Kick-off: three-port QSFP28 cage

Our network-switch customers want a press-fit cage for three QSFP28 modules side by side, with heat sinks and light pipes, bought as one unit. Plan for 100,000 a year at a works cost under 6 dollars.

Given by the host and the QSFP standard (mm):
- Ports 19 apart, inside at least 18.65 x 8.8, for modules 18.35 x 8.5 or up to 0.1 lower.
- Module stop 29.9 ±0.15 behind the latching edges, 10 wide, hanging 1.4 from the roof. The floor is open from 3.5 ahead of the stop, for the host's connector.
- Board 1.45 thick or more, front edge 37.5 ahead of the stops. Plated holes 1.05 ±0.05 in rows 19 apart, pitch 9 except a last step of 10.7 in every other row, neighbouring rows staggered by 4.5. We may add holes at the rear. No soldering.
- Panel opening 58 x 10.15, centred 5.1 above the board, 43 ahead of the stops.
- Four LEDs per port, 4.1 apart, 17.5 behind the stops. Panel holes of 2.4 at the same spacing, 13 above the board.

Targets:
- The latches of a port hold 125 N. A module goes in with 60 N and comes out with 30 N at most, and the stop survives the full 60 N.
- Modules are swapped live, about 100 times per port.
- Each module gives off 3.5 W. With air at 2 m/s from front to rear, its sink stays within 40 K of that air.
- No gap in ground contact longer than 4 mm, round the panel opening or round a module.
- Nothing higher than 17.5 mm above the board; 50 g at most.
- -40 to +85 °C; plastics UL 94 V-0.
- Sinks and light pipes come off from above with the cage in its board.

We are a connector maker with moulding, machining, press, plating and assembly shops. Regular suppliers cover die casting, extrusion, turned parts, forging, heat treatment, wire forms and surface finishing.

**Design reasoning**

**What 19 mm between ports allows**

Each port needs 18.65 mm inside, so 0.35 mm is left for whatever stands between two modules. Three single cages side by side would put two walls there. In 0.25 mm sheet they need 18.65 + 0.5 = 19.15 mm, which is too wide. Sheet of 0.15 mm would fit, but the latches are cut from these walls and must not buckle, as worked out below.

So I use one shell over all three ports, one floor plate, and two single partitions that serve the ports on both sides. With 0.25 mm walls each port is 18.75 mm wide and 8.8 mm high.

**Latches that share a wall**

A partition must hold a module on either side. I cut two flaps in it at different heights, one leaning each way. Their free ends point to the rear, so a pull on the cable loads them end-on and turns them deeper into the module's recess.

One flap takes 62.5 N. At its 1.5 mm tip that is 62.5 / (1.5 x 0.25) = 167 MPa. Rooted at one end and resting in the recess at the other, it buckles at about π² x 110,000 x 0.00195 / (0.7 x 6.5)² = 100 N. In 0.15 mm sheet this falls to 22 N, which rules the thin walls out.

The flap stands 0.6 mm into the port. A module hard against the wall pushes it flush: 1.5 x 110,000 x 0.25 x 0.6 / 6.5² = 586 MPa for a straight strip. The taper from 2.3 to 1.5 mm brings it to about 530 MPa.

**One strip for the whole cage**

That stress calls for spring-hard strip with a yield of about 550 MPa. Hard 301 stainless is stronger, but wants an inner bend radius of about 4 t, or 1 mm. A square module corner lying 0.2 and 0.3 mm from the walls would touch such a bend. Phosphor bronze bends to 2 t, 0.5 mm, and suits press-fit pins. Square bends along the grain get 0.75 mm.

Shell, floor and partitions are all stamped from this strip in progressive dies and plated with tin over nickel. One stock for four pieces also serves the cost aim.

The module stop is a tab bent down from the roof. As it gives, the module bears on the upper end of its flat face, 0.875 mm below the roof's middle. 60 x 0.875 / (10 x 0.25² / 6) = 504 MPa, and 24 MPa of direct compression comes on top.

**Holding to the board**

There are 23 pins with an eye, 1.25 mm across for holes of 1.05 mm. Five stand in each of the four rows and three under the rear wall. A partition with both neighbours pulled carries 125 N; over five necks of 0.6 x 0.25 mm that is 167 MPa in shear.

**Ground contact round the nose**

Stiff walls cannot touch both panel and module, so thin springs are folded round the front edges. They are phosphor bronze foil, 0.05 mm thick. The outer fingers stand 0.8 mm off the wall, where the panel edge is about 0.4 mm away. The inner ones stand 0.5 mm into the port.

Roof and floor take six equal springs with six fingers a side, the side walls two with three, and the partitions two with inner fingers on both faces. The longest gap without contact is 3.3 mm, at the corners of the panel opening. Leaving the sides bare would open the full height there. Eighteen leaves at the rear of the floor press on the board's ground.

**Getting 3.5 W out of a module that moves**

One sink across three modules would rest on the tallest. A module 0.1 mm lower would leave an air gap over a contact of 26.6 x 13.1 mm: 3.5 x 0.0001 / (0.026 x 0.000348) = 39 K between module and sink, on top of the sink's own 40 K. A soft pad would fill the gap but be rubbed by every swap. So each port has its own floating sink with a dry, flat boss through a roof window.

The boss hangs 0.6 mm into the port. A full-height module meets its 30° bevel and raises the sink 0.3 mm; a low one raises it 0.2 mm.

A bare top of about 800 mm² would have to shed 109 W/m²K to stay within 40 K. Cut into 68 pins it has about 1,700 mm² and needs 51, which small pins at 2 m/s should reach.

Copper would spread heat better, but a sink of 1.6 cm³ would weigh 14.5 g instead of 4.4 g, and the cage about 71 g. I take aluminium 6063, black anodised. It is extruded crosswise, so that ribs, boss and bevel come with the profile and only the boss's face, the lengthwise grooves and trimming are milled. That also serves the cost aim.

**Sink, clip and light in one layer**

Stacked, they need 4.2 for the sink, 0.55 for its travel, 1.1 for the clip and 2.4 for the pipes. On a roof 9.75 above the board that makes 18.0 mm, over the limit. Beside the sink, four 2 mm pipes would leave 11 mm for a 13.1 mm boss.

So they interleave. The pipes lie in the grooves between the pins, and the clip's rails lie in the outer grooves under them. The top is 15.55 mm above the board.

The clip is 0.3 mm 420 stainless strip. Its bends of 1.5 t are too tight for hard strip, so it is stamped soft and then hardened. Four arms press the sink with about 7 N, an estimate still to be tested. It hooks to the roof in front and snaps to the rear wall.

**Light from behind the cage to the panel**

One light pipe per port has four guides in clear V-0 polycarbonate. Light enters a leg above each LED, turns forward, runs along a 2 mm square section and drops 1.1 mm to a 1.8 mm round tip. A black glass-filled PBT housing keeps the twelve legs apart. Both are injection moulded.

For service a peg in the clip's eye forms a hinge: the legs pull out of the housing, and the pipe swings up and off. Clip and sink follow.

**Order of assembly**

1. Stand the partitions in the floor's slots and fold their tabs underneath.
2. Snap the shell down into the floor's flanges and stake the partitions' tongues over the roof. The clips pull there, and the tongues hold it down.
3. Push on the ten springs over a thin blade and fold their tails.
4. Lay in the sinks, then hook and snap the clips.
5. Set the housing under the rear wall from below, then swing in the pipes.

**Check against the brief**

- Ports: met in nominal size between the walls, 19 apart and 18.75 x 8.8 inside, or 18.65 wide at the dimples of the outer side walls. The height and the width at the dimples have nothing to spare, so both must be toleranced upward only.
- Stop: met in nominal size, 29.9 behind the latch tips, 10 wide, hanging 1.4; the ±0.15 is to be measured, as the partitions have up to 0.1 of play in the shell. Floor: met, open from 3.9 ahead of it against 3.5.
- Board, panel and LED interfaces: met in size. Press-in and light output are to be tested.
- 125 N on the latches: to be tested; buckling is about 100 N per flap against 62.5 N, but the bending from its 0.6 mm lean must be worked out first.
- 60 N in, 30 N out, 100 swaps: to be tested.
- 60 N on the stop: about 530 MPa against 550, to be tested.
- 40 K: to be tested.
- Contact gaps: met, 3.3 mm against 4.
- Height: met, 15.55 mm against 17.5. Mass: met, 41 g against 50.
- -40 to +85 °C: to be tested. V-0: not shown yet; the PC and PBT grades picked must carry it at their thinnest sections, about 0.8 mm.
- Removal from above: met by the layout once the panel is off, since the pipes' tips stand in its holes; the customer has yet to confirm that it can come off. Snap forces to be tested.
- 6 dollars: not costed. The common strip, the repeated springs, sinks, clips and pipes, and the extruded sinks serve it.

Weak spots still open: the stop and a flap pushed flush both work close to yield, and the strip's tolerance could take them past it. Before release the stop needs a gusset pressed into its bend, and the flaps a longer free length with their buckling worked out again. Nothing seals against dust or water. The press tool needs the bare roof, so the customer either uses a tool that clears the sinks, clips and pipes, or fits them afterwards and holds the housing up while pressing. As they buy the cage as one unit, we must ask whether either suits them.

design.py (build123d, millimetres) builds the pieces and their assembly, and ends with product, the parts list, where each made piece names the folder of its shop programs. Its other words: bodies: what moves as one, the first standing still; joins: how the copies of a body hold; joints: a tree, each at 0 in the pose drawn; flexible: thin and springy; stops: copies that meet at the end of a range; order: each copy with the way it comes from, and how far; show: about six seconds of the product at work; stands: false if it is held, hung or bolted down; mounted: what a wall, door or bench holds; set: formed after fitting; bends: pressed aside as the other moves; part_of: the larger machine; limbs: a latch, tab or flap that bends as part of its piece; yearly: how many are made in a year; spec: the ratings, loads, sizes and flows of such a product; turn: leaves its place by turning.

FILE: design.py
"""1x3 QSFP28 press-fit cage with riding heat sinks and light pipes. The ports open toward -x."""
from math import atan, cos, degrees, pi, radians, sin, sqrt, tan

from build123d import *


# Cage. Each port takes a QSFP module (SFF-8661, SFF-8663)
MODULE_W, MODULE_H = 18.35, 8.5
T = 0.25  # spring-hard phosphor bronze strip
R = 2 * T  # its least inner bend radius
GRAIN_R = 1.5 * R  # for bends along its grain
PLAY = 0.1
BEND, GRAIN_BEND = T + R, T + GRAIN_R
PITCH, PORT_H, LENGTH = 19, 8.8, 61.2
PORTS = (-PITCH, 0, PITCH)
WALL_Y = 1.5 * PITCH
SIDE = WALL_Y + T / 2
BOARD, FLOOR = 2.05, 2.75  # the host board's face; the ports' floor
ROOF = FLOOR + PORT_H
TOP, MID = ROOF + T, FLOOR + PORT_H / 2
WALL_END, STEP_X, REAR_FOOT = 60.4, 56.4, 4.2
ROOF_END = WALL_END - T  # clear of the rear wall's bend
LATCH_ROOT, LATCH_TIP, LATCH_IN = 11.3, 17.6, 0.6
LATCH_W = (2.3, 1.5)  # root, tip; tapered to spread the strain
LATCH_WINDOW = (11.1, 18.8, 2.8)
LATCH_Z = {1: 9.2, -1: 5.7}  # by the way that the flap leans
STOP_X, STOP_W, STOP_H = LATCH_TIP + 29.9, 10, 1.4  # QSFP module stop
WINDOW_X, WINDOW_W = 19.5, 13.2  # roof window
DIMPLE_D, DIMPLE_H, DIMPLES = 1.7, 0.1, ((43.6, 9.5), (43.6, 6.6))
SIGHT_D, SIGHT_AT = 0.8, (48.9, 10.25)
FLAP_X, FLAP_Z, FLAP_GAP = 56.6, (4.4, 8.3, 10.75), 0.03
LOCK_X, LOCK_Z, LOCK_W, LOCK_L, LOCK_RISE = 58.6, 6.6, 1.6, 1.4, 14
LUG_W, LUG_L, LUG_RISE, LUG_TOP = 1.1, 1, 25, 4.6
LUG_X = {-1: (12.9, 26.4, 40.2), 1: (10.3, 26.4, 39.9)}
KEY_X, KEY_L = 3.2, 2.8  # tongue of each side wall in the bottom plate's edge

PIN_PITCH, PIN_W, PIN_L, EYE_W, EYE_L, NECK, SHOULDER = 9, 1.25, 1.9, 0.55, 1.2, 0.6, 2
ROW_A = [12.9 + PIN_PITCH * i for i in range(4)] + [50.6]
ROW_B = [17.4 + PIN_PITCH * i for i in range(5)]
ROWS = {-WALL_Y: ROW_A, -PITCH / 2: ROW_B, PITCH / 2: ROW_A, WALL_Y: ROW_B}
REAR_PIN_Y = -8.5

# Partitions and bottom plate
TAB_W, TAB_PITCH, TAB_REACH, NOSE_TAB = 1.1, 1.4, 1.15, 6.5
TAB_SLOT = (TAB_PITCH + TAB_W + 0.6, 1.1)  # wide enough for the tabs' bend radius
TONGUE_X, TONGUE_L, TONGUE_SLOT = (6, 20, 36, 52), 2, 0.4  # tongues through the roof, each over solid wall
HEAD_W, HEAD_H = 0.7, 0.1  # their staked heads, which hold the roof down
TAIL_Z, TAIL_H, TAIL_L, TAIL_SLOT = 5.8, 2.4, 2.4, (-0.2, 0.55)  # hook behind the rear wall
SLOT_W, SLOT_L = 0.35, 2.5
PLATE_END, FLANGE_X, FLANGE_TOP = 43.6, {-1: 10.1, 1: 9.2}, 6.5
NOSE_L = 8.9
LEAVES, LEAF_PITCH, LEAF_SLIT, LEAF_X, LEAF_DROP = 6, 2.1, 0.3, (38.8, 41.3, 42.7), 0.65
PEEP_Y, PEEP = 7.9, (1.3, 0.6)

# EMI springs; the outer fingers press in a panel opening of 58 x 10.15
FOIL, FINGER, SLIT, NOTCH = 0.05, 2.7, 0.35, 0.25
FOLD_R = 2 * FOIL
WIDE, NARROW = 6, 3  # fingers
SPRING_W = {WIDE: 16, NARROW: 7.5}
BOW_X, INNER_SLIT = (1.7, 7.2), 1.3
OUTER_SLIT = (1.95, 6.6)  # starts behind the bow's root
OUTER_BOW, INNER_BOW = (24, 4.8), (16, 8.5)  # slope, radius
BOW_FREE = 3  # degrees of preload in the inner fingers
CATCH_X, CATCH, BARB_W, BARB_L = 8.2, (1.1, 1), 0.35, 0.55  # window and tail of an inner finger

# Heat sinks
SINK_X, SINK_W, SINK_REAR_W, SINK_WIDEN = (15, 60.8), 17.5, 18.7, 55.7  # it widens with the cutter's radius
BASE_Z, GROOVE_Z, RIB_Z, SINK_TOP = TOP + 1.3, TOP + 1.4, TOP + 1.75, TOP + 4.2
CUTS, CUT_PITCH, CUT_W = 16, 2.7, 1.8
CUT_X = [17.95 + CUT_PITCH * i for i in range(CUTS)]
GROOVE_W, GROOVE_Y, EDGE_Y = 2.5, (2.05, 6.15), 8.45  # grooves for the light pipes; the outer pins' flank
LANES = {0: (0, 14), sum(GROOVE_Y) / 2: (2, 12)}  # rows that keep their pins only between these cuts
BOSS_X, BOSS_W, BOSS_H, BEVEL_H, BEVEL = (WINDOW_X + 0.2, STOP_X - 0.15), WINDOW_W - PLAY, 0.85, 0.6, 30
RIDE = round(MODULE_H + BOSS_H - T - PORT_H, 2)  # what a module raises the sink by
LIFT = RIDE + 0.25  # the clip's rails stop it here

# Sink clips
CLIP_T = 0.3
CLIP_R = 1.5 * CLIP_T  # too tight for hard strip: formed soft, then hardened to 48 HRC
CLIP_X, CLIP_Z, CLIP_W = 12.4, GROOVE_Z + LIFT + CLIP_T / 2, 17.4
FRAME_X, FRAME_W = (15.9, 58.7), 11.1
RAIL_X, RAIL_Y, RAIL_TOP, RELIEF = (14.9, 59.4), 7.05, 14.85, 0.5  # the lips run on past the arms' roots
ARM_Y, ARM_L, ARM_W = 3.9, 5.5, (1.4, 1.1)
ARM_FREE, LEG_FREE = (4, 0.5), 1  # degrees of preload in the front arms, the rear arms and the leg: 7 N within the middle third of the boss
HOOK_X, HOOK_Y, HOOK_W, HOOK_H = (13.05, 14.6), 6.5, 2.5, 0.65  # tip and root of two hooks in the roof
FOOT_L, FOOT_Z, PAD_Y = 1.4, TOP + HOOK_H - T - CLIP_T / 2, (2, HOOK_Y - HOOK_W / 2 - 0.15)  # foot under them, with pads between them
SNAP_W, SNAP_L, SNAP_TOP = 3, 1.2, 6  # catch in a notch of the rear wall
BROW_W, BROW_Z = 13.6, 12.9  # where the rear leg narrows
EAR_END, EAR_H = 63.7, 3.2  # seats for the light pipe's prongs, open upward
LOOP_X, LOOP_W = 12.1, 1.85  # eye for its peg

# Light pipes; the tips pass panel holes of 2.4
PIPE, PIPE_Z, PIPE_Y = 2, 16.2, GROOVE_Y
TIP_D, TIP_Z, TIP_X, RAMP_X = 1.8, 15.1, 2.1, (6.8, 12.4)
BAR_L, BARS = 1.6, ((0, 13.2), (4.1, 13.2), (4.1, 50.7), (0, 56.1))  # middles: y, x
TURN_X, HUMP, TURN_R = 62.2, (1.2, 0.4), 3.4
LEG_X, LEG_FOOT, COLLAR_X = (63.8, 66.9), 3, 68.3
LEG_TAPER = 0.45  # lets the legs swing down into the housing about the peg
TIE_X, TIE_Y, TIE_Z, TIE_H, PRONG_X = 65.4, sum(PIPE_Y) / 2, 10.3, 1.2, 62.4
PEG_D, PEG_Z, PEG_X = 1, 15.8, 10.9
BARB_Y, BARB_Z, BARB_H, UNDERCUT = 7.8, REAR_FOOT - 0.35, 0.5, 0.3  # barb of the outer legs, sloped both ways so that a pipe pulls out again
DRAFT = 0.6

# Light pipe housing
HOUSING_X, HOUSING_W, HOUSING_Z, LIP_X = (62.4, 68.4), 56.8, (BOARD + PLAY, 8.2), 59.7
FUNNEL_X, FUNNEL_Y, POCKET_Y = (66.8, 67.5), 7.9, (4.55, 8.4)
GAP_W, GAP_L = 1.1, 3.6
GAP_TOP = T + 2 * PLAY  # the gaps narrow upward and locate the housing on the partitions and rear pins

FRONT = (Align.MIN, Align.CENTER)
UNDER = (Align.CENTER, Align.MIN)


def span(x0, x1, y0, y1, mode=Mode.ADD):
    """A rectangle between its sides, in the open sketch."""
    add(Pos((x0 + x1) / 2, (y0 + y1) / 2) * Face.make_rect(abs(x1 - x0), abs(y1 - y0)), mode=mode)


def mirrored(*half):
    """The corners of an outline from those of its half at +v."""
    return [*((u, -v) for u, v in half), *reversed(half)]


def strip(plane, width, *path, t=T, r=R):
    """Bent sheet, centred on the plane, along a middle line of corners (u, v) or (u, v, inner radius); r = 0 is sharp."""
    points = [Vector(p[:2]) for p in path]
    ways = [(b - a).normalized() for a, b in zip(points, points[1:])]
    with BuildPart() as part:
        with BuildSketch(plane):
            with BuildLine():
                for side in (-t / 2, t / 2):
                    left = [Vector(-way.Y, way.X) * side for way in ways]
                    last = points[0] + left[0]
                    for i in range(1, len(ways)):
                        inner, cosine = (*path[i], r)[2], ways[i - 1].dot(ways[i])
                        reach = (inner + t / 2) * sqrt((1 - cosine) / (1 + cosine))
                        start, end = points[i] + left[i - 1] - ways[i - 1] * reach, points[i] + left[i] + ways[i] * reach
                        if inner:
                            TangentArc(start, end, tangent=ways[i - 1])
                        else:
                            start = end = points[i] + (left[i - 1] + left[i]) / (1 + cosine)
                        Line(last, start)
                        last = end
                    Line(last, points[-1] + left[-1])
                for i in (0, -1):
                    Line(points[i] - left[i], points[i] + left[i])
            make_face()
        extrude(amount=width / 2, both=True)
    return part.part


def lance(root, along, out, w, l, rise):
    """A tab cut on three sides: its place (on the sheet's middle plane) and sizes."""
    return dict(plane=Plane(root, x_dir=along, z_dir=out), w=w, l=l, rise=rise)


def lug(x, y, top, out, w, l, t=T):
    """A tab that leans out of an upright wall and ends at this height."""
    rise = radians(LUG_RISE)
    return lance((x, y, top - l * cos(rise) - t / 2 * sin(rise)), (0, 0, 1), out, w, l, LUG_RISE)


def form_lances(lances, t=T):
    """Cuts and raises these tabs in the open part."""
    cuts, tabs = [], []
    for plane, w, l, rise in (tab.values() for tab in lances):
        cuts.append(plane * strip(Plane.XZ, w + 0.02, (0, 0), (l, 0), t=t))
        tabs.append(plane * strip(Plane.XZ, w, (-t, 0), (0, 0), (l * cos(radians(rise)), l * sin(radians(rise))), t=t, r=0))
    add(cuts, mode=Mode.SUBTRACT)
    add(tabs)


SHELL_LANCES = [
    *[lug(x, s * WALL_Y, LUG_TOP, (0, s, 0), LUG_W, LUG_L) for s in (-1, 1) for x in LUG_X[s]],
    *[lance((LOCK_X + LOCK_L, s * WALL_Y, LOCK_Z), (-1, 0, 0), (0, s, 0), LOCK_W, LOCK_L, LOCK_RISE) for s in (-1, 1)],
]
CLIP_LANCE = lug(LENGTH + CLIP_T / 2, 0, SNAP_TOP, (-1, 0, 0), SNAP_W, SNAP_L, CLIP_T)
SHELL_DIMPLES = [Plane((x, s * WALL_Y, z), z_dir=(0, -s, 0)) for s in (-1, 1) for x, z in DIMPLES]


def pin(top, shoulder=SHOULDER):
    """An eye-of-the-needle pin with its tip at the origin."""
    with BuildSketch() as sketch:
        span(-shoulder / 2, shoulder / 2, BOARD, top)
        span(-NECK / 2, NECK / 2, PIN_L / 2, BOARD)
        with Locations((0, PIN_L / 2)):
            Ellipse(PIN_W / 2, PIN_L / 2)
            Ellipse(EYE_W / 2, EYE_L / 2, mode=Mode.SUBTRACT)
    return sketch.sketch


def spring_seat(fingers):
    """The notch in a front edge that takes a spring, and the windows for its tails."""
    with BuildSketch() as sketch:
        Rectangle(2 * NOTCH, SPRING_W[fingers] + 2 * PLAY)
        with Locations((CATCH_X + CATCH[0] / 2, 0)), GridLocations(0, FINGER, 1, fingers):
            RectangleRounded(*CATCH, 0.15)
    return sketch.sketch


def wall(outline, pins, leans):
    """An upright wall about y = 0 with its pins, spring seat and latch flaps."""
    x0, x1, high = LATCH_WINDOW
    with BuildPart() as part:
        with BuildSketch(Plane.XZ):
            Polygon(*outline, align=None)
            with Locations([(x, 0) for x in pins]):
                add(pin(FLOOR + R))
            with Locations((0, MID)):
                add(spring_seat(NARROW), mode=Mode.SUBTRACT)
            with Locations([(x0, LATCH_Z[s]) for s in leans]):
                RectangleRounded(x1 - x0, high, 0.12, align=FRONT, mode=Mode.SUBTRACT)
        extrude(amount=T / 2, both=True)
        for s in leans:
            with BuildPart():
                add(strip(Plane.XY.offset(LATCH_Z[s]), LATCH_W[0], (x0, 0), (LATCH_ROOT, 0, 1), (LATCH_TIP, s * LATCH_IN)))
                with BuildSketch(Plane.XZ), Locations((0, LATCH_Z[s])):
                    Polygon(*mirrored((x0, LATCH_W[0] / 2), (LATCH_ROOT + T, LATCH_W[0] / 2), (LATCH_TIP + T, LATCH_W[1] / 2)), align=None)
                extrude(amount=2, both=True, mode=Mode.INTERSECT)
    return part.part


def make_shell():
    eave, rear, flap_y = TOP - BEND, LENGTH - T / 2, SIDE + FLAP_GAP + T / 2
    corner, roof, (tip, root) = flap_y - T / 2 - R, TOP - T / 2, HOOK_X
    hooks = [(0, y + s * HOOK_Y) for y in PORTS for s in (-1, 1)]
    outline = [(0, FLOOR), (KEY_X - KEY_L / 2, FLOOR), (KEY_X - KEY_L / 2, FLOOR - T), (KEY_X + KEY_L / 2, FLOOR - T),
               (KEY_X + KEY_L / 2, FLOOR), (NOSE_L - T, FLOOR), (NOSE_L, FLOOR + R), (STEP_X, FLOOR + R),
               (STEP_X + 0.8, REAR_FOOT), (WALL_END, REAR_FOOT), (WALL_END, eave - T), (ROOF_END, eave), (0, eave)]
    with BuildPart() as shell:
        # Roof and side walls
        add(strip(Plane.YZ.offset(ROOF_END / 2), ROOF_END, (-WALL_Y, eave - T), (-WALL_Y, roof), (WALL_Y, roof), (WALL_Y, eave - T)))
        for s in (-1, 1):
            with Locations((0, s * WALL_Y)):
                add(wall(outline, ROWS[s * WALL_Y], [-s]))
        with BuildSketch(Plane.XZ):
            with Locations(SIGHT_AT):
                Circle(SIGHT_D / 2)
            with Locations((0, MID)):
                add(spring_seat(NARROW))
        extrude(amount=SIDE, both=True, mode=Mode.SUBTRACT)
        # Rear wall with a pin for each port, and slots for the partitions and the clips' catches
        add(strip(Plane.XZ, 2 * (SIDE - 2 * BEND), (ROOF_END - T, roof), (rear, roof, GRAIN_R), (rear, FLAP_Z[2] - T)))
        with BuildSketch(Plane.YZ.offset(LENGTH - T)):
            span(-corner, corner, REAR_FOOT, FLAP_Z[2])
            with Locations([(y + REAR_PIN_Y, 0) for y in PORTS]):
                add(pin(REAR_FOOT, shoulder=0.9))
            with Locations([(y, REAR_FOOT) for y in PORTS]):
                Rectangle(SNAP_W + 0.6, SNAP_TOP - REAR_FOOT, align=UNDER, mode=Mode.SUBTRACT)
            with GridLocations(PITCH, 0, 2, 1):
                span(*TAIL_SLOT, REAR_FOOT, TAIL_Z + TAIL_H / 2 + 0.25, Mode.SUBTRACT)
        extrude(amount=T)
        # Flaps that lock the rear wall to the side walls
        with BuildPart(mode=Mode.PRIVATE) as flap:
            add(strip(Plane.XY.offset(MID), PORT_H, (FLAP_X, flap_y), (rear, flap_y), (rear, corner - T)))
            with BuildSketch(Plane.XZ):
                Polygon((FLAP_X, FLAP_Z[0]), (LENGTH, FLAP_Z[0]), (LENGTH, FLAP_Z[2]), (WALL_END, FLAP_Z[2]), (FLAP_X, FLAP_Z[1]), align=None)
                span(LOCK_X - 0.05, LENGTH, LOCK_Z - LOCK_W / 2 - 0.2, LOCK_Z + LOCK_W / 2 + 0.2, Mode.SUBTRACT)
            extrude(amount=-2 * SIDE, mode=Mode.INTERSECT)
        add([flap.part, flap.part.mirror(Plane.XZ)])
        # Roof: spring seats, sink windows, slots for the partitions, module stops with round reliefs, hooks for the clips
        with BuildSketch(Plane.XY.offset(ROOF)):
            with Locations([(0, y) for y in PORTS]):
                add(spring_seat(WIDE))
                with Locations((WINDOW_X, 0)):
                    Rectangle(STOP_X + GRAIN_BEND - WINDOW_X, WINDOW_W, align=FRONT)
                with Locations((STOP_X + GRAIN_BEND, 0)), GridLocations(0, (WINDOW_W + STOP_W) / 2, 1, 2):
                    Circle((WINDOW_W - STOP_W) / 4)
            with Locations([(x, 0) for x in TONGUE_X]), GridLocations(0, PITCH, 1, 2):
                Rectangle(TONGUE_L + 0.4, TONGUE_SLOT)
            with Locations(hooks):
                span(tip - 2 * T, root + 2 * T, -HOOK_W / 2 - T, HOOK_W / 2 + T)
        extrude(amount=T, mode=Mode.SUBTRACT)
        with Locations(hooks):
            add(strip(Plane.XZ, HOOK_W, (root + 2 * T, roof), (root, roof), (root - HOOK_H, roof + HOOK_H), (tip, roof + HOOK_H)))
        with Locations([(0, y) for y in PORTS]):
            add(strip(Plane.XZ, STOP_W, (STOP_X + 2 * BEND, roof), (STOP_X + T / 2, roof, GRAIN_R), (STOP_X + T / 2, ROOF - STOP_H)))
        form_lances(SHELL_LANCES)
        with Locations(SHELL_DIMPLES):
            with Locations((0, 0, T / 2)):
                Cylinder(DIMPLE_D / 2, 2 * DIMPLE_H)
            with Locations((0, 0, -T / 2)):
                Cylinder(DIMPLE_D / 2, 2 * DIMPLE_H, mode=Mode.SUBTRACT)
    return shell.part


def tab_places(pins):
    """The middles of a partition's pairs of tabs."""
    return [NOSE_TAB] + [x + PIN_PITCH / 2 for x in pins[:3]]


def partition(pins, folded=True):
    end, level, tail = LENGTH - T, FLOOR - 1.5 * T, LENGTH + PLAY + T / 2
    outline = [(0, FLOOR), (end, FLOOR), (end, ROOF - GRAIN_R), (end - GRAIN_R, ROOF), (0, ROOF)]
    straight, stub = level - TAB_REACH + (2 - pi / 2) * (R + T / 2), TONGUE_SLOT + HEAD_W * HEAD_H / T + 0.05
    with BuildPart() as part:
        add(wall(outline, pins, (-1, 1)))
        # Tongues: pointed as stamped; staking swells them in their slots and spreads the heads
        if folded:
            with BuildSketch(Plane.YZ):
                span(-TONGUE_SLOT / 2, TONGUE_SLOT / 2, ROOF, TOP)
                span(-HEAD_W / 2, HEAD_W / 2, TOP, TOP + HEAD_H)
            tongue = extrude(amount=TONGUE_L / 2, both=True, mode=Mode.PRIVATE)
        else:
            with BuildSketch(Plane.XZ) as side:
                span(-TONGUE_L / 2, TONGUE_L / 2, ROOF, ROOF + stub)
                chamfer(side.vertices().group_by(Axis.Y)[-1], 0.3)
            tongue = extrude(amount=T / 2, both=True, mode=Mode.PRIVATE)
        with Locations([(x, 0) for x in TONGUE_X]):
            add(tongue)
        # Tail in a relief
        with Locations((end, 0, TAIL_Z)):
            Box(2 * T, T, TAIL_H + 2 * T, mode=Mode.SUBTRACT)
        add(strip(Plane.XY.offset(TAIL_Z), TAIL_H, (end - R, 0), (tail, 0), (tail, TAIL_L)))
        # Pairs of tabs, each pair in a relief
        with Locations([(x, 0, FLOOR) for x in tab_places(pins)]):
            Box(TAB_SLOT[0], T, 3 * T, mode=Mode.SUBTRACT)
        for s in (-1, 1):
            path = [(0, level), (-s * TAB_REACH, level)] if folded else [(0, straight)]
            with Locations([(x + s * TAB_PITCH / 2, 0) for x in tab_places(pins)]):
                add(strip(Plane.YZ, TAB_W, (0, FLOOR + R), *path))
    return part.part


def make_left_partition(folded=True):
    return partition(ROWS[PITCH / 2], folded)


def make_right_partition(folded=True):
    return partition(ROWS[-PITCH / 2], folded)


def make_bottom_plate():
    z, flange_y = FLOOR - T / 2, SIDE + T / 2
    with BuildPart() as plate:
        with BuildSketch(Plane.XY.offset(FLOOR - T)):
            span(0, NOSE_L - BEND, -SIDE, SIDE)
            span(0, PLATE_END, R - SIDE, SIDE - R)
        extrude(amount=T)
        # Flanges with windows for the shell's lugs
        for s in (-1, 1):
            with BuildPart() as flange:
                add(strip(Plane.YZ, 2 * PLATE_END, (s * (SIDE - BEND), z), (s * flange_y, z), (s * flange_y, FLANGE_TOP)))
                with BuildSketch(Plane.XZ) as side:
                    span(FLANGE_X[s], PLATE_END, BOARD, FLANGE_TOP)
                    fillet(side.vertices().group_by(Axis.Y)[-1].sort_by(Axis.X)[0], 0.5)
                    span(NOSE_L, PLATE_END, BOARD, FLOOR + BEND)
                    for x in LUG_X[s]:
                        over_pin = any(abs(x - p) < 1 for p in ROWS[s * WALL_Y])
                        span(x - LUG_W / 2 - 0.15, x + LUG_W / 2 + 0.15, BOARD if over_pin else LUG_TOP - LUG_L, LUG_TOP + 0.03, Mode.SUBTRACT)
                    for x in ROWS[s * WALL_Y]:
                        span(x - SLOT_L / 2, x + SLOT_L / 2, BOARD, FLOOR + R + 0.05, Mode.SUBTRACT)
                extrude(amount=2 * SIDE, both=True, mode=Mode.INTERSECT)
        with BuildSketch(Plane.XY.offset(FLOOR - T)):
            with Locations([(0, y) for y in PORTS]):
                add(spring_seat(WIDE))
                with Locations((LEAF_X[0], 0)):
                    Rectangle(PLATE_END, LEAVES * LEAF_PITCH + LEAF_SLIT, align=FRONT)
                with Locations((LATCH_TIP, -PEEP_Y), (LATCH_TIP, PEEP_Y)):
                    RectangleRounded(*PEEP, 0.2)
            for y, pins in ROWS.items():
                with Locations([(x, y) for x in pins]):
                    Rectangle(SLOT_L, SLOT_W)
                if abs(y) < WALL_Y:
                    with Locations([(x, y) for x in tab_places(pins)]):
                        RectangleRounded(*TAB_SLOT, 0.2)
                else:
                    with Locations((KEY_X, y)):
                        Rectangle(KEY_L + 0.2, SLOT_W)
        extrude(amount=T, mode=Mode.SUBTRACT)
        # Leaves that press on the board's ground
        with Locations([(0, y) for y in PORTS]), GridLocations(0, LEAF_PITCH, 1, LEAVES):
            add(strip(Plane.XZ, LEAF_PITCH - LEAF_SLIT, (LEAF_X[0], z), (LEAF_X[1], z), (LEAF_X[2], z - LEAF_DROP), (PLATE_END, z - LEAF_DROP / 3), r=GRAIN_R))
    return plate.part

def spring_half(fingers, inner, shift, folded):
    """One side of an EMI spring, from the middle of its fold. The wall lies about z = 0."""
    z, fold, half = (T + FOIL) / 2, FOLD_R + FOIL / 2, SPRING_W[fingers] / 2
    nose, hook = NOTCH - fold, CATCH_X + fold
    (x0, x1), (slope, radius) = BOW_X, INNER_BOW if inner else OUTER_BOW
    start, end = (INNER_SLIT, CATCH_X) if inner else OUTER_SLIT
    crest = ((x0 + x1) / 2, z + (x1 - x0) / 2 * tan(radians(slope)), radius)
    barb = [(hook, -z), (CATCH_X - BARB_L, -z)] if folded else [(hook, -z - BARB_L - (pi / 2 - 1) * fold)]
    tail = [(x1, z, 0.3), (hook, z), *barb] if inner else [(x1, z)]
    with BuildPart() as part:
        add(strip(Plane.XZ, 2 * half, (nose, 0), (nose, z), (x0, z, 0.3), crest, *tail, t=FOIL, r=FOLD_R))
        with BuildSketch():
            span(0, x1 + 0.25, -half, half)
            with Locations((start, 0)), GridLocations(0, FINGER, 1, fingers - 1):
                RectangleRounded(end - start, SLIT, 0.15, align=FRONT, mode=Mode.SUBTRACT)
            with Locations((x1, shift)), GridLocations(0, FINGER, 1, fingers):
                Rectangle(2, BARB_W, align=FRONT, mode=Mode.ADD if inner else Mode.PRIVATE)
        extrude(amount=2, both=True, mode=Mode.INTERSECT)
    return part.part


def spring(fingers, folded, both_inner=False):
    shift = 0.25 if both_inner else 0
    with BuildPart() as part:
        add(spring_half(fingers, both_inner, shift, folded))
        add(spring_half(fingers, True, shift, folded), rotation=(180, 0, 0))
    return part.part


def make_wide_spring(folded=True):
    return spring(WIDE, folded)


def make_side_spring(folded=True):
    return spring(NARROW, folded)


def make_partition_spring(folded=True):
    return spring(NARROW, folded, both_inner=True)


def sink_section(stock=0):
    """The corners (x, z) of the extruded profile: a comb of cross ribs, and the boss, bevelled in front and square against the module stop."""
    (x0, x1), (front, rear), low = SINK_X, BOSS_X, TOP - BOSS_H - stock
    boss = [(front, TOP), (front, TOP - BOSS_H + BEVEL_H), (front + (BEVEL_H + stock) / tan(radians(BEVEL)), low), (rear, low), (rear, TOP)]
    comb = [p for x in reversed(CUT_X) for p in ((x + CUT_W / 2, SINK_TOP), (x + CUT_W / 2, BASE_Z), (x - CUT_W / 2, BASE_Z), (x - CUT_W / 2, SINK_TOP))]
    return [(x0, TOP), *boss, (x1, TOP), (x1, SINK_TOP), *comb, (x0, SINK_TOP)]


def make_heat_sink():
    x0, x1 = SINK_X
    with BuildPart() as sink:
        with BuildSketch(Plane.XZ):
            Polygon(*sink_section(), align=None)
        extrude(amount=SINK_REAR_W / 2, both=True)
        # Steps beside the boss and the outer pins, and the grooves that turn the ribs into pins
        with BuildSketch(Plane.YZ):
            span(BOSS_W / 2, SINK_W, TOP - BOSS_H, TOP)
            span(EDGE_Y, SINK_W, RIB_Z, SINK_TOP)
            with Locations([(y, GROOVE_Z) for y in GROOVE_Y]):
                Rectangle(GROOVE_W, SINK_TOP, align=UNDER)
            mirror(about=Plane.YZ)
        extrude(amount=x1, mode=Mode.SUBTRACT)
        # Narrower before the rear end
        with BuildSketch(Plane.XY.offset(TOP)):
            with Locations([(SINK_WIDEN, s * (SINK_W / 2 + 2)) for s in (-1, 1)]):
                RectangleRounded(x1, 4, GROOVE_W / 2, align=(Align.MAX, Align.CENTER))
        extrude(amount=RIB_Z - TOP, mode=Mode.SUBTRACT)
        # Lanes for the clip's bars and arms and for the light pipe's ties
        with BuildSketch(Plane.XY.offset(BASE_Z)):
            for y, (first, last) in LANES.items():
                with Locations([(0, s) for s in {y, -y}]):
                    span(x0, CUT_X[first], -GROOVE_W / 2, GROOVE_W / 2)
                    span(CUT_X[last], x1, -GROOVE_W / 2, GROOVE_W / 2)
        extrude(amount=SINK_TOP - BASE_Z, mode=Mode.SUBTRACT)
    return sink.part


def make_clip():
    t, sheet = CLIP_T, dict(t=CLIP_T, r=CLIP_R)
    front, rear, (x0, x1), (start, end) = CLIP_X + t / 2, LENGTH + t / 2, FRAME_X, RAIL_X
    rail, leg, root = RAIL_Y - t / 2 - CLIP_R, ARM_Y - t / 2 - CLIP_R, ARM_Y + ARM_W[0] / 2
    with BuildPart() as clip:
        # Frame with its foot in front and its leg behind; round reliefs end the lips and the arms
        add(strip(Plane.XZ, CLIP_W, (HOOK_X[1], FOOT_Z), (front, FOOT_Z), (front, CLIP_Z), (rear, CLIP_Z), (rear, BROW_Z), **sheet))
        with BuildSketch():
            Polygon(*mirrored((CLIP_X, CLIP_W / 2), (start - RELIEF, CLIP_W / 2), (start - RELIEF, rail), (end + RELIEF, rail),
                              (end + RELIEF, BROW_W / 2), (rear + t, BROW_W / 2)), align=None)
            with Locations((start - RELIEF / 2, 0), (end + RELIEF / 2, 0)), GridLocations(0, 2 * rail, 1, 2):
                Circle(RELIEF / 2, mode=Mode.SUBTRACT)
            Polygon(*mirrored((x0, root + RELIEF), (x0 + 1, FRAME_W / 2), (x1 - 1, FRAME_W / 2), (x1, root + RELIEF)), align=None, mode=Mode.SUBTRACT)
            with Locations((x0, 0), (x1, 0)), GridLocations(0, 2 * root + RELIEF, 1, 2):
                Circle(RELIEF / 2, mode=Mode.SUBTRACT)
            span(CLIP_X, CLIP_X + FOOT_L, -LOOP_W / 2 - RELIEF, LOOP_W / 2 + RELIEF, Mode.SUBTRACT)
        extrude(amount=RAIL_TOP, mode=Mode.INTERSECT)
        with BuildSketch(Plane.XY.offset(FOOT_Z)):
            for y0, y1 in ((-CLIP_W, -PAD_Y[1]), (-PAD_Y[0], PAD_Y[0]), (PAD_Y[1], CLIP_W)):
                span(CLIP_X + FOOT_L, x0, y0, y1)
        extrude(amount=t, both=True, mode=Mode.SUBTRACT)
        with BuildSketch(Plane.YZ.offset(LENGTH)):
            span(-leg, leg, REAR_FOOT + 0.05, BROW_Z)
        extrude(amount=t)
        form_lances([CLIP_LANCE], t)
        # Stiffening lips on the rails
        for s in (-1, 1):
            add(strip(Plane.YZ.offset((start + end) / 2), end - start, (s * (rail - t), CLIP_Z), (s * RAIL_Y, CLIP_Z), (s * RAIL_Y, RAIL_TOP), **sheet))
        # Four tapered arms that press the sink down
        with BuildPart(mode=Mode.PRIVATE) as arm:
            add(strip(Plane.XZ, ARM_W[0], (0, CLIP_Z), (0.4, CLIP_Z, 1), (ARM_L, BASE_Z + t / 2 - 0.015, 0.5), (ARM_L + 0.5, BASE_Z + t), **sheet))
            with BuildSketch():
                Polygon(*mirrored((0, ARM_W[0] / 2), (ARM_L + 1, ARM_W[1] / 2)), align=None)
            extrude(amount=RAIL_TOP, mode=Mode.INTERSECT)
        with Locations(Location((x0, 0, 0)), Location((x1, 0, 0), (0, 0, 180))), GridLocations(0, 2 * ARM_Y, 1, 2):
            add(arm.part)
        # Loop for the light pipe's peg
        with BuildPart():
            add(strip(Plane.XZ, LOOP_W, (CLIP_X + FOOT_L, CLIP_Z), (LOOP_X, CLIP_Z), (LOOP_X, PEG_Z + LOOP_W / 2), **sheet))
            with BuildSketch(Plane.YZ), Locations((0, PEG_Z)):
                Circle(LOOP_W / 2)
                Rectangle(LOOP_W, 4, align=(Align.CENTER, Align.MAX))
                Circle(PEG_D / 2 + 0.05, mode=Mode.SUBTRACT)
            extrude(amount=x0, mode=Mode.INTERSECT)
        # Ears on which its prongs rest
        add(strip(Plane.XY.offset(TIE_Z + TIE_H / 2), EAR_H, (EAR_END, -ARM_Y), (rear, -ARM_Y), (rear, ARM_Y), (EAR_END, ARM_Y), **sheet))
        with BuildSketch(Plane.XZ):
            span(PRONG_X - PLAY, EAR_END, TIE_Z, BROW_Z)
        extrude(amount=CLIP_W, both=True, mode=Mode.SUBTRACT)
    return clip.part


def lean(height):
    """What a moulded wall of this height gives for its draft."""
    return height * tan(radians(DRAFT))


def guide_side():
    """A light guide's outline (x, z) from the ramp's top round the bend to the foot of its leg."""
    (x0, x1), low, high = LEG_X, PIPE_Z - PIPE / 2, PIPE_Z + PIPE / 2
    knee, crown = low - (x0 - TURN_X), high + HUMP[1]
    with BuildSketch() as sketch:
        with BuildLine():
            Polyline((x1 - TURN_R, crown), (TURN_X + HUMP[0] - 0.4, crown), (TURN_X - 0.4, high), (RAMP_X[1], high), (RAMP_X[1], low), (TURN_X, low))
            RadiusArc((TURN_X, low), (x0, knee), x0 - TURN_X)
            Polyline((x0, knee), (x0 + lean(knee - LEG_FOOT), LEG_FOOT), (x1 - LEG_TAPER, LEG_FOOT), (x1, HOUSING_Z[1]),
                     (COLLAR_X, HOUSING_Z[1]), (COLLAR_X, TIE_Z), (x1, TIE_Z), (x1 - lean(crown - TURN_R - TIE_Z), crown - TURN_R))
            RadiusArc((x1 - TURN_R, crown), (x1 - lean(crown - TURN_R - TIE_Z), crown - TURN_R), TURN_R)
        make_face()
    return sketch.sketch


def guide(y, barbed):
    """One light guide: round tip, ramp, square run, bend and leg."""
    low, high = PIPE_Z - PIPE / 2, PIPE_Z + PIPE / 2
    widest = PIPE / 2 + lean(low - TIE_Z)
    flank = [(PIPE / 2, high + HUMP[1]), (PIPE / 2, low), (widest, TIE_Z), (widest - lean(TIE_Z - LEG_FOOT), LEG_FOOT)]
    root, point = PIPE / 2 + lean(low - BARB_Z - BARB_H), BARB_Y - y
    barb = [*flank[:2], (root, BARB_Z + BARB_H), (point, BARB_Z), (point, BARB_Z - 0.2), (root, LEG_FOOT)]
    with BuildPart() as part:
        with BuildSketch(Plane.XZ):
            add(guide_side())
        extrude(amount=PIPE, both=True)
        with BuildSketch(Plane.YZ):
            Polygon(*[(-u, z) for u, z in flank], *reversed(barb if barbed else flank), align=None)
        extrude(amount=COLLAR_X, mode=Mode.INTERSECT)
        with BuildSketch(Plane.YZ.offset(RAMP_X[0])) as tip, Locations(Location((0, TIP_Z), 45)):
            Circle(TIP_D / 2)
        with BuildSketch(Plane.YZ.offset(RAMP_X[1])), Locations((0, PIPE_Z)):
            Rectangle(PIPE, PIPE)
        loft(ruled=True)
        extrude(tip.sketch, TIP_X - RAMP_X[0])
    return Pos(0, y) * part.part


def make_light_pipe():
    inner, outer = PIPE_Y
    with BuildPart() as pipe:
        add([guide(inner, False), guide(outer, True)])
        with Locations((TIE_X, TIE_Y, TIE_Z + TIE_H / 2)):
            Box(BAR_L, outer - inner, TIE_H)
            Box(TIE_X - PRONG_X, TIE_H, TIE_H, align=(Align.MAX, Align.CENTER, Align.CENTER))
        with Locations([(x, y, PIPE_Z) for y, x in BARS]):
            Box(BAR_L, outer - inner, PIPE)
        mirror(about=Plane.XZ)
        with BuildSketch(Plane.YZ.offset(PEG_X)), Locations((0, PEG_Z)):
            Circle(PEG_D / 2)
        extrude(amount=RAMP_X[1] - PEG_X)
    return pipe.part


def make_housing():
    (x0, x1), (z0, z1), half = HOUSING_X, HOUSING_Z, HOUSING_W / 2
    front, (waist, mouth_x), (inner, _), wall_x = LEG_X[0], FUNNEL_X, PIPE_Y, LENGTH - T / 2
    with BuildPart() as housing:
        # Lip that reaches under the rear wall, with gaps for the partitions and the rear pins
        with BuildSketch(Plane.XY.offset(z0)):
            span(LIP_X, x1, -half, half)
        extrude(amount=REAR_FOOT - z0)
        gap = mirrored((z0, GAP_W / 2), (REAR_FOOT, GAP_TOP / 2))
        with BuildSketch(Plane.YZ.offset(LIP_X)), GridLocations(PITCH, 0, 2, 1):
            Polygon(*[(u, z) for z, u in gap], align=None)
        extrude(amount=wall_x - LIP_X, mode=Mode.SUBTRACT)
        with BuildSketch([Plane.XZ.offset(PITCH / 2 - y) for y in PORTS]):
            Polygon(*[(wall_x + u, z) for z, u in gap], align=None)
        extrude(amount=-GAP_L, mode=Mode.SUBTRACT)
        with BuildSketch(Plane.XY.offset(REAR_FOOT)):
            span(x0, x1, -half, half)
        extrude(amount=z1 - REAR_FOOT, taper=DRAFT)
        # A funnel for each leg; the outer ones end in a ledge for the barb
        channel = (inner - PIPE / 2 - PLAY, inner + PIPE / 2 + PLAY)
        more = lean(z1 - REAR_FOOT)
        with BuildPart(mode=Mode.PRIVATE) as holes:
            for (y0, y1), mouth, pocket in ((channel, channel[1] + PLAY, channel[1]), ((POCKET_Y[0], BARB_Y - UNDERCUT), FUNNEL_Y, POCKET_Y[1])):
                with BuildSketch(Plane.XY.offset(REAR_FOOT)):
                    span(front, waist, y0, y1)
                with BuildSketch(Plane.XY.offset(z1)):
                    span(front - more, mouth_x, y0 - PLAY, mouth)
                loft(ruled=True)
                with BuildSketch(Plane.XY.offset(z0)):
                    span(front, LEG_X[1] + PLAY, y0, pocket)
                extrude(amount=REAR_FOOT - z0)
            mirror(about=Plane.XZ)
        with Locations([(0, y) for y in PORTS]):
            add(holes.part, mode=Mode.SUBTRACT)
    return housing.part


if __name__ == "__main__":
    wide, side, nose = make_wide_spring(), make_side_spring(), make_partition_spring()
    sink, clip, pipe = make_heat_sink(), make_clip(), make_light_pipe()
    assembly = Compound(children=[
        Location() * make_shell(),  # Shell-1
        Location() * make_bottom_plate(),  # Bottom plate-1
        Location((0, PITCH / 2, 0)) * make_left_partition(),  # Left partition-1
        Location((0, -PITCH / 2, 0)) * make_right_partition(),  # Right partition-1
        *[Location((0, y, TOP - T / 2)) * wide for y in PORTS],  # Wide spring
        *[Location((0, y, FLOOR - T / 2), (180, 0, 0)) * wide for y in PORTS],  # Wide spring
        *[Location((0, s * WALL_Y, MID), (-90 * s, 0, 0)) * side for s in (-1, 1)],  # Side spring
        *[Location((0, s * PITCH / 2, MID), (90, 0, 0)) * nose for s in (-1, 1)],  # Partition spring
        *[Location((0, y, 0)) * sink for y in PORTS],  # Heat sink
        *[Location((0, y, 0)) * clip for y in PORTS],  # Clip
        *[Location((0, y, 0)) * pipe for y in PORTS],  # Light pipe
        Location() * make_housing(),  # Housing-1
    ])

N = (1, 2, 3)
BRONZE = {"material": "phosphor bronze", "finish": "tin"}  # over nickel
# The latch flaps: copy, its wall's y in the cage and in the piece, the way that the flap leans
LATCHES = [("Shell-1", -WALL_Y, -WALL_Y, 1), *[("Right partition-1", -PITCH / 2, 0, s) for s in (-1, 1)],
           *[("Left partition-1", PITCH / 2, 0, s) for s in (-1, 1)], ("Shell-1", WALL_Y, WALL_Y, -1)]
LATCH_OPEN = round(degrees(atan((LATCH_IN - (PITCH - T - MODULE_W) / 2) / (LATCH_TIP - LATCH_ROOT))), 1)  # flush with a centred module's side

product = {
    "name": "1x3 QSFP28 cage with heat sinks and light pipes",
    "yearly": 100000,
    "pieces": {
        "Shell": {"folder": "shell", **BRONZE},
        "Bottom plate": {"folder": "bottom_plate", **BRONZE},
        "Left partition": {"folder": "left_partition", **BRONZE, "set": True},
        "Right partition": {"folder": "right_partition", **BRONZE, "set": True},
        "Wide spring": {"folder": "wide_spring", **BRONZE, "flexible": True, "set": True},
        "Side spring": {"folder": "side_spring", **BRONZE, "flexible": True, "set": True},
        "Partition spring": {"folder": "partition_spring", **BRONZE, "flexible": True, "set": True},
        "Heat sink": {"folder": "heat_sink", "material": "aluminium 6063-T6", "finish": "black anodised"},
        "Clip": {"folder": "clip", "material": "stainless steel 420", "finish": "stainless steel", "flexible": True},
        "Light pipe": {"folder": "light_pipe", "material": "PC V0", "finish": "clear"},
        "Housing": {"folder": "housing", "material": "PBT-GF30 V0", "finish": "black plastic"},
    },
    "bodies": {"cage": ["Shell-1"], **{f"sink {n}": [f"Heat sink-{n}"] for n in N}},
    "joins": [
        ["Bottom plate-1", "Shell-1", "snap"],
        *[[f"Clip-{n}", "Shell-1", "snap"] for n in N],
        *[["Housing-1", f"Light pipe-{n}", "snap"] for n in N],
        ["Left partition-1", "Shell-1", "stake"], ["Right partition-1", "Shell-1", "stake"],
        # The partitions' tabs and the springs' tails pass through slots and are folded over, not upset
        ["Left partition-1", "Bottom plate-1", "stake"], ["Right partition-1", "Bottom plate-1", "stake"],
        *[[f"Wide spring-{n}", "Shell-1", "stake"] for n in N],
        *[[f"Wide spring-{n + 3}", "Bottom plate-1", "stake"] for n in N],
        ["Side spring-1", "Shell-1", "stake"], ["Side spring-2", "Shell-1", "stake"],
        ["Partition spring-1", "Right partition-1", "stake"], ["Partition spring-2", "Left partition-1", "stake"],
    ],
    "joints": [{"name": f"lift {n}", "type": "slide", "on": "cage", "moves": f"sink {n}", "at": [sum(BOSS_X) / 2, y, TOP], "axis": [0, 0, 1], "range": [0, LIFT]}
               for n, y in zip(N, PORTS)],
    "stops": [{"joint": f"lift {n}", "at": at, "between": [f"Heat sink-{n}", other]} for n in N for at, other in ((0, "Shell-1"), (LIFT, f"Clip-{n}"))],
    "bends": [[f"Clip-{n}", f"Heat sink-{n}"] for n in N],
    "limbs": [{"name": f"latch {i + 1}", "of": copy, "at": [LATCH_ROOT, y, LATCH_Z[s]], "axis": [0, 0, -s], "range": [0, LATCH_OPEN],
               "box": [[LATCH_ROOT, own - 1, LATCH_Z[s] - LATCH_W[0] / 2 - 0.1], [LATCH_TIP + 0.3, own + 1, LATCH_Z[s] + LATCH_W[0] / 2 + 0.1]]}
              for i, (copy, y, own, s) in enumerate(LATCHES)],
    "order": [  # tabs, tongues and tails go in straight and are then folded or staked; a thin blade spreads each spring as it goes on
        {"put": ["Bottom plate-1"]},
        {"put": ["Left partition-1", "Right partition-1"], "from": [0, 0, 1], "travel": 5},
        {"put": ["Shell-1"], "from": [0, 0, 1], "travel": 15},
        {"put": [f"Wide spring-{n}" for n in range(1, 7)], "from": [-1, 0, 0], "travel": 12},
        {"put": ["Side spring-1", "Side spring-2", "Partition spring-1", "Partition spring-2"], "from": [-1, 0, 0], "travel": 12},
        *[{"put": [f"Heat sink-{n}"], "from": [0, 0, 1], "travel": 10} for n in N],
        {"put": [f"Clip-{n}" for n in N], "turn": {"at": [CLIP_X + FOOT_L, 0, FOOT_Z + CLIP_T / 2], "axis": [0, -1, 0], "angle": 12}, "path": [[-1, 0, 0], [0, 0, 10]]},
        {"put": ["Housing-1"], "from": [0, 0, -1], "travel": 10},
        # The pipes go on and come off from above, also with the cage in its board: peg into the eye, then legs down into the housing
        {"put": [f"Light pipe-{n}" for n in N], "turn": {"at": [LOOP_X, 0, PEG_Z], "axis": [0, -1, 0], "angle": 6}, "path": [[1.6, 0, 0], [0, 0, 18]]},
    ],
    "show": [step for ports, lift in (*(([n], RIDE) for n in N), (N, 0)) for step in (
        {"move": {f"latch {2 * n - i}": LATCH_OPEN for n in ports for i in (0, 1)}, "seconds": 0.5},
        {"move": {f"lift {n}": lift for n in ports}, "seconds": 0.6},
        {"move": {f"latch {2 * n - i}": 0 for n in ports for i in (0, 1)}, "seconds": 0.4})],
    "stands": False,
    "mounted": ["Shell-1", "Left partition-1", "Right partition-1"],  # by their pins in the host's board
    "part_of": "network switch",
    "spec": {"mates": [["Shell-1", "QSFP cage"]], "size": [68.4, 58.9, 17.6], "grams": 41,
             "air": {"in": [-1, 0, 0], "watts": 10.5, "rise": 15, "m_s": 2},
             "loads": [{"on": "Shell-1", "newtons": 60, "way": [1, 0, 0], "at": [STOP_X, 0, ROOF - STOP_H / 2]}]},
}
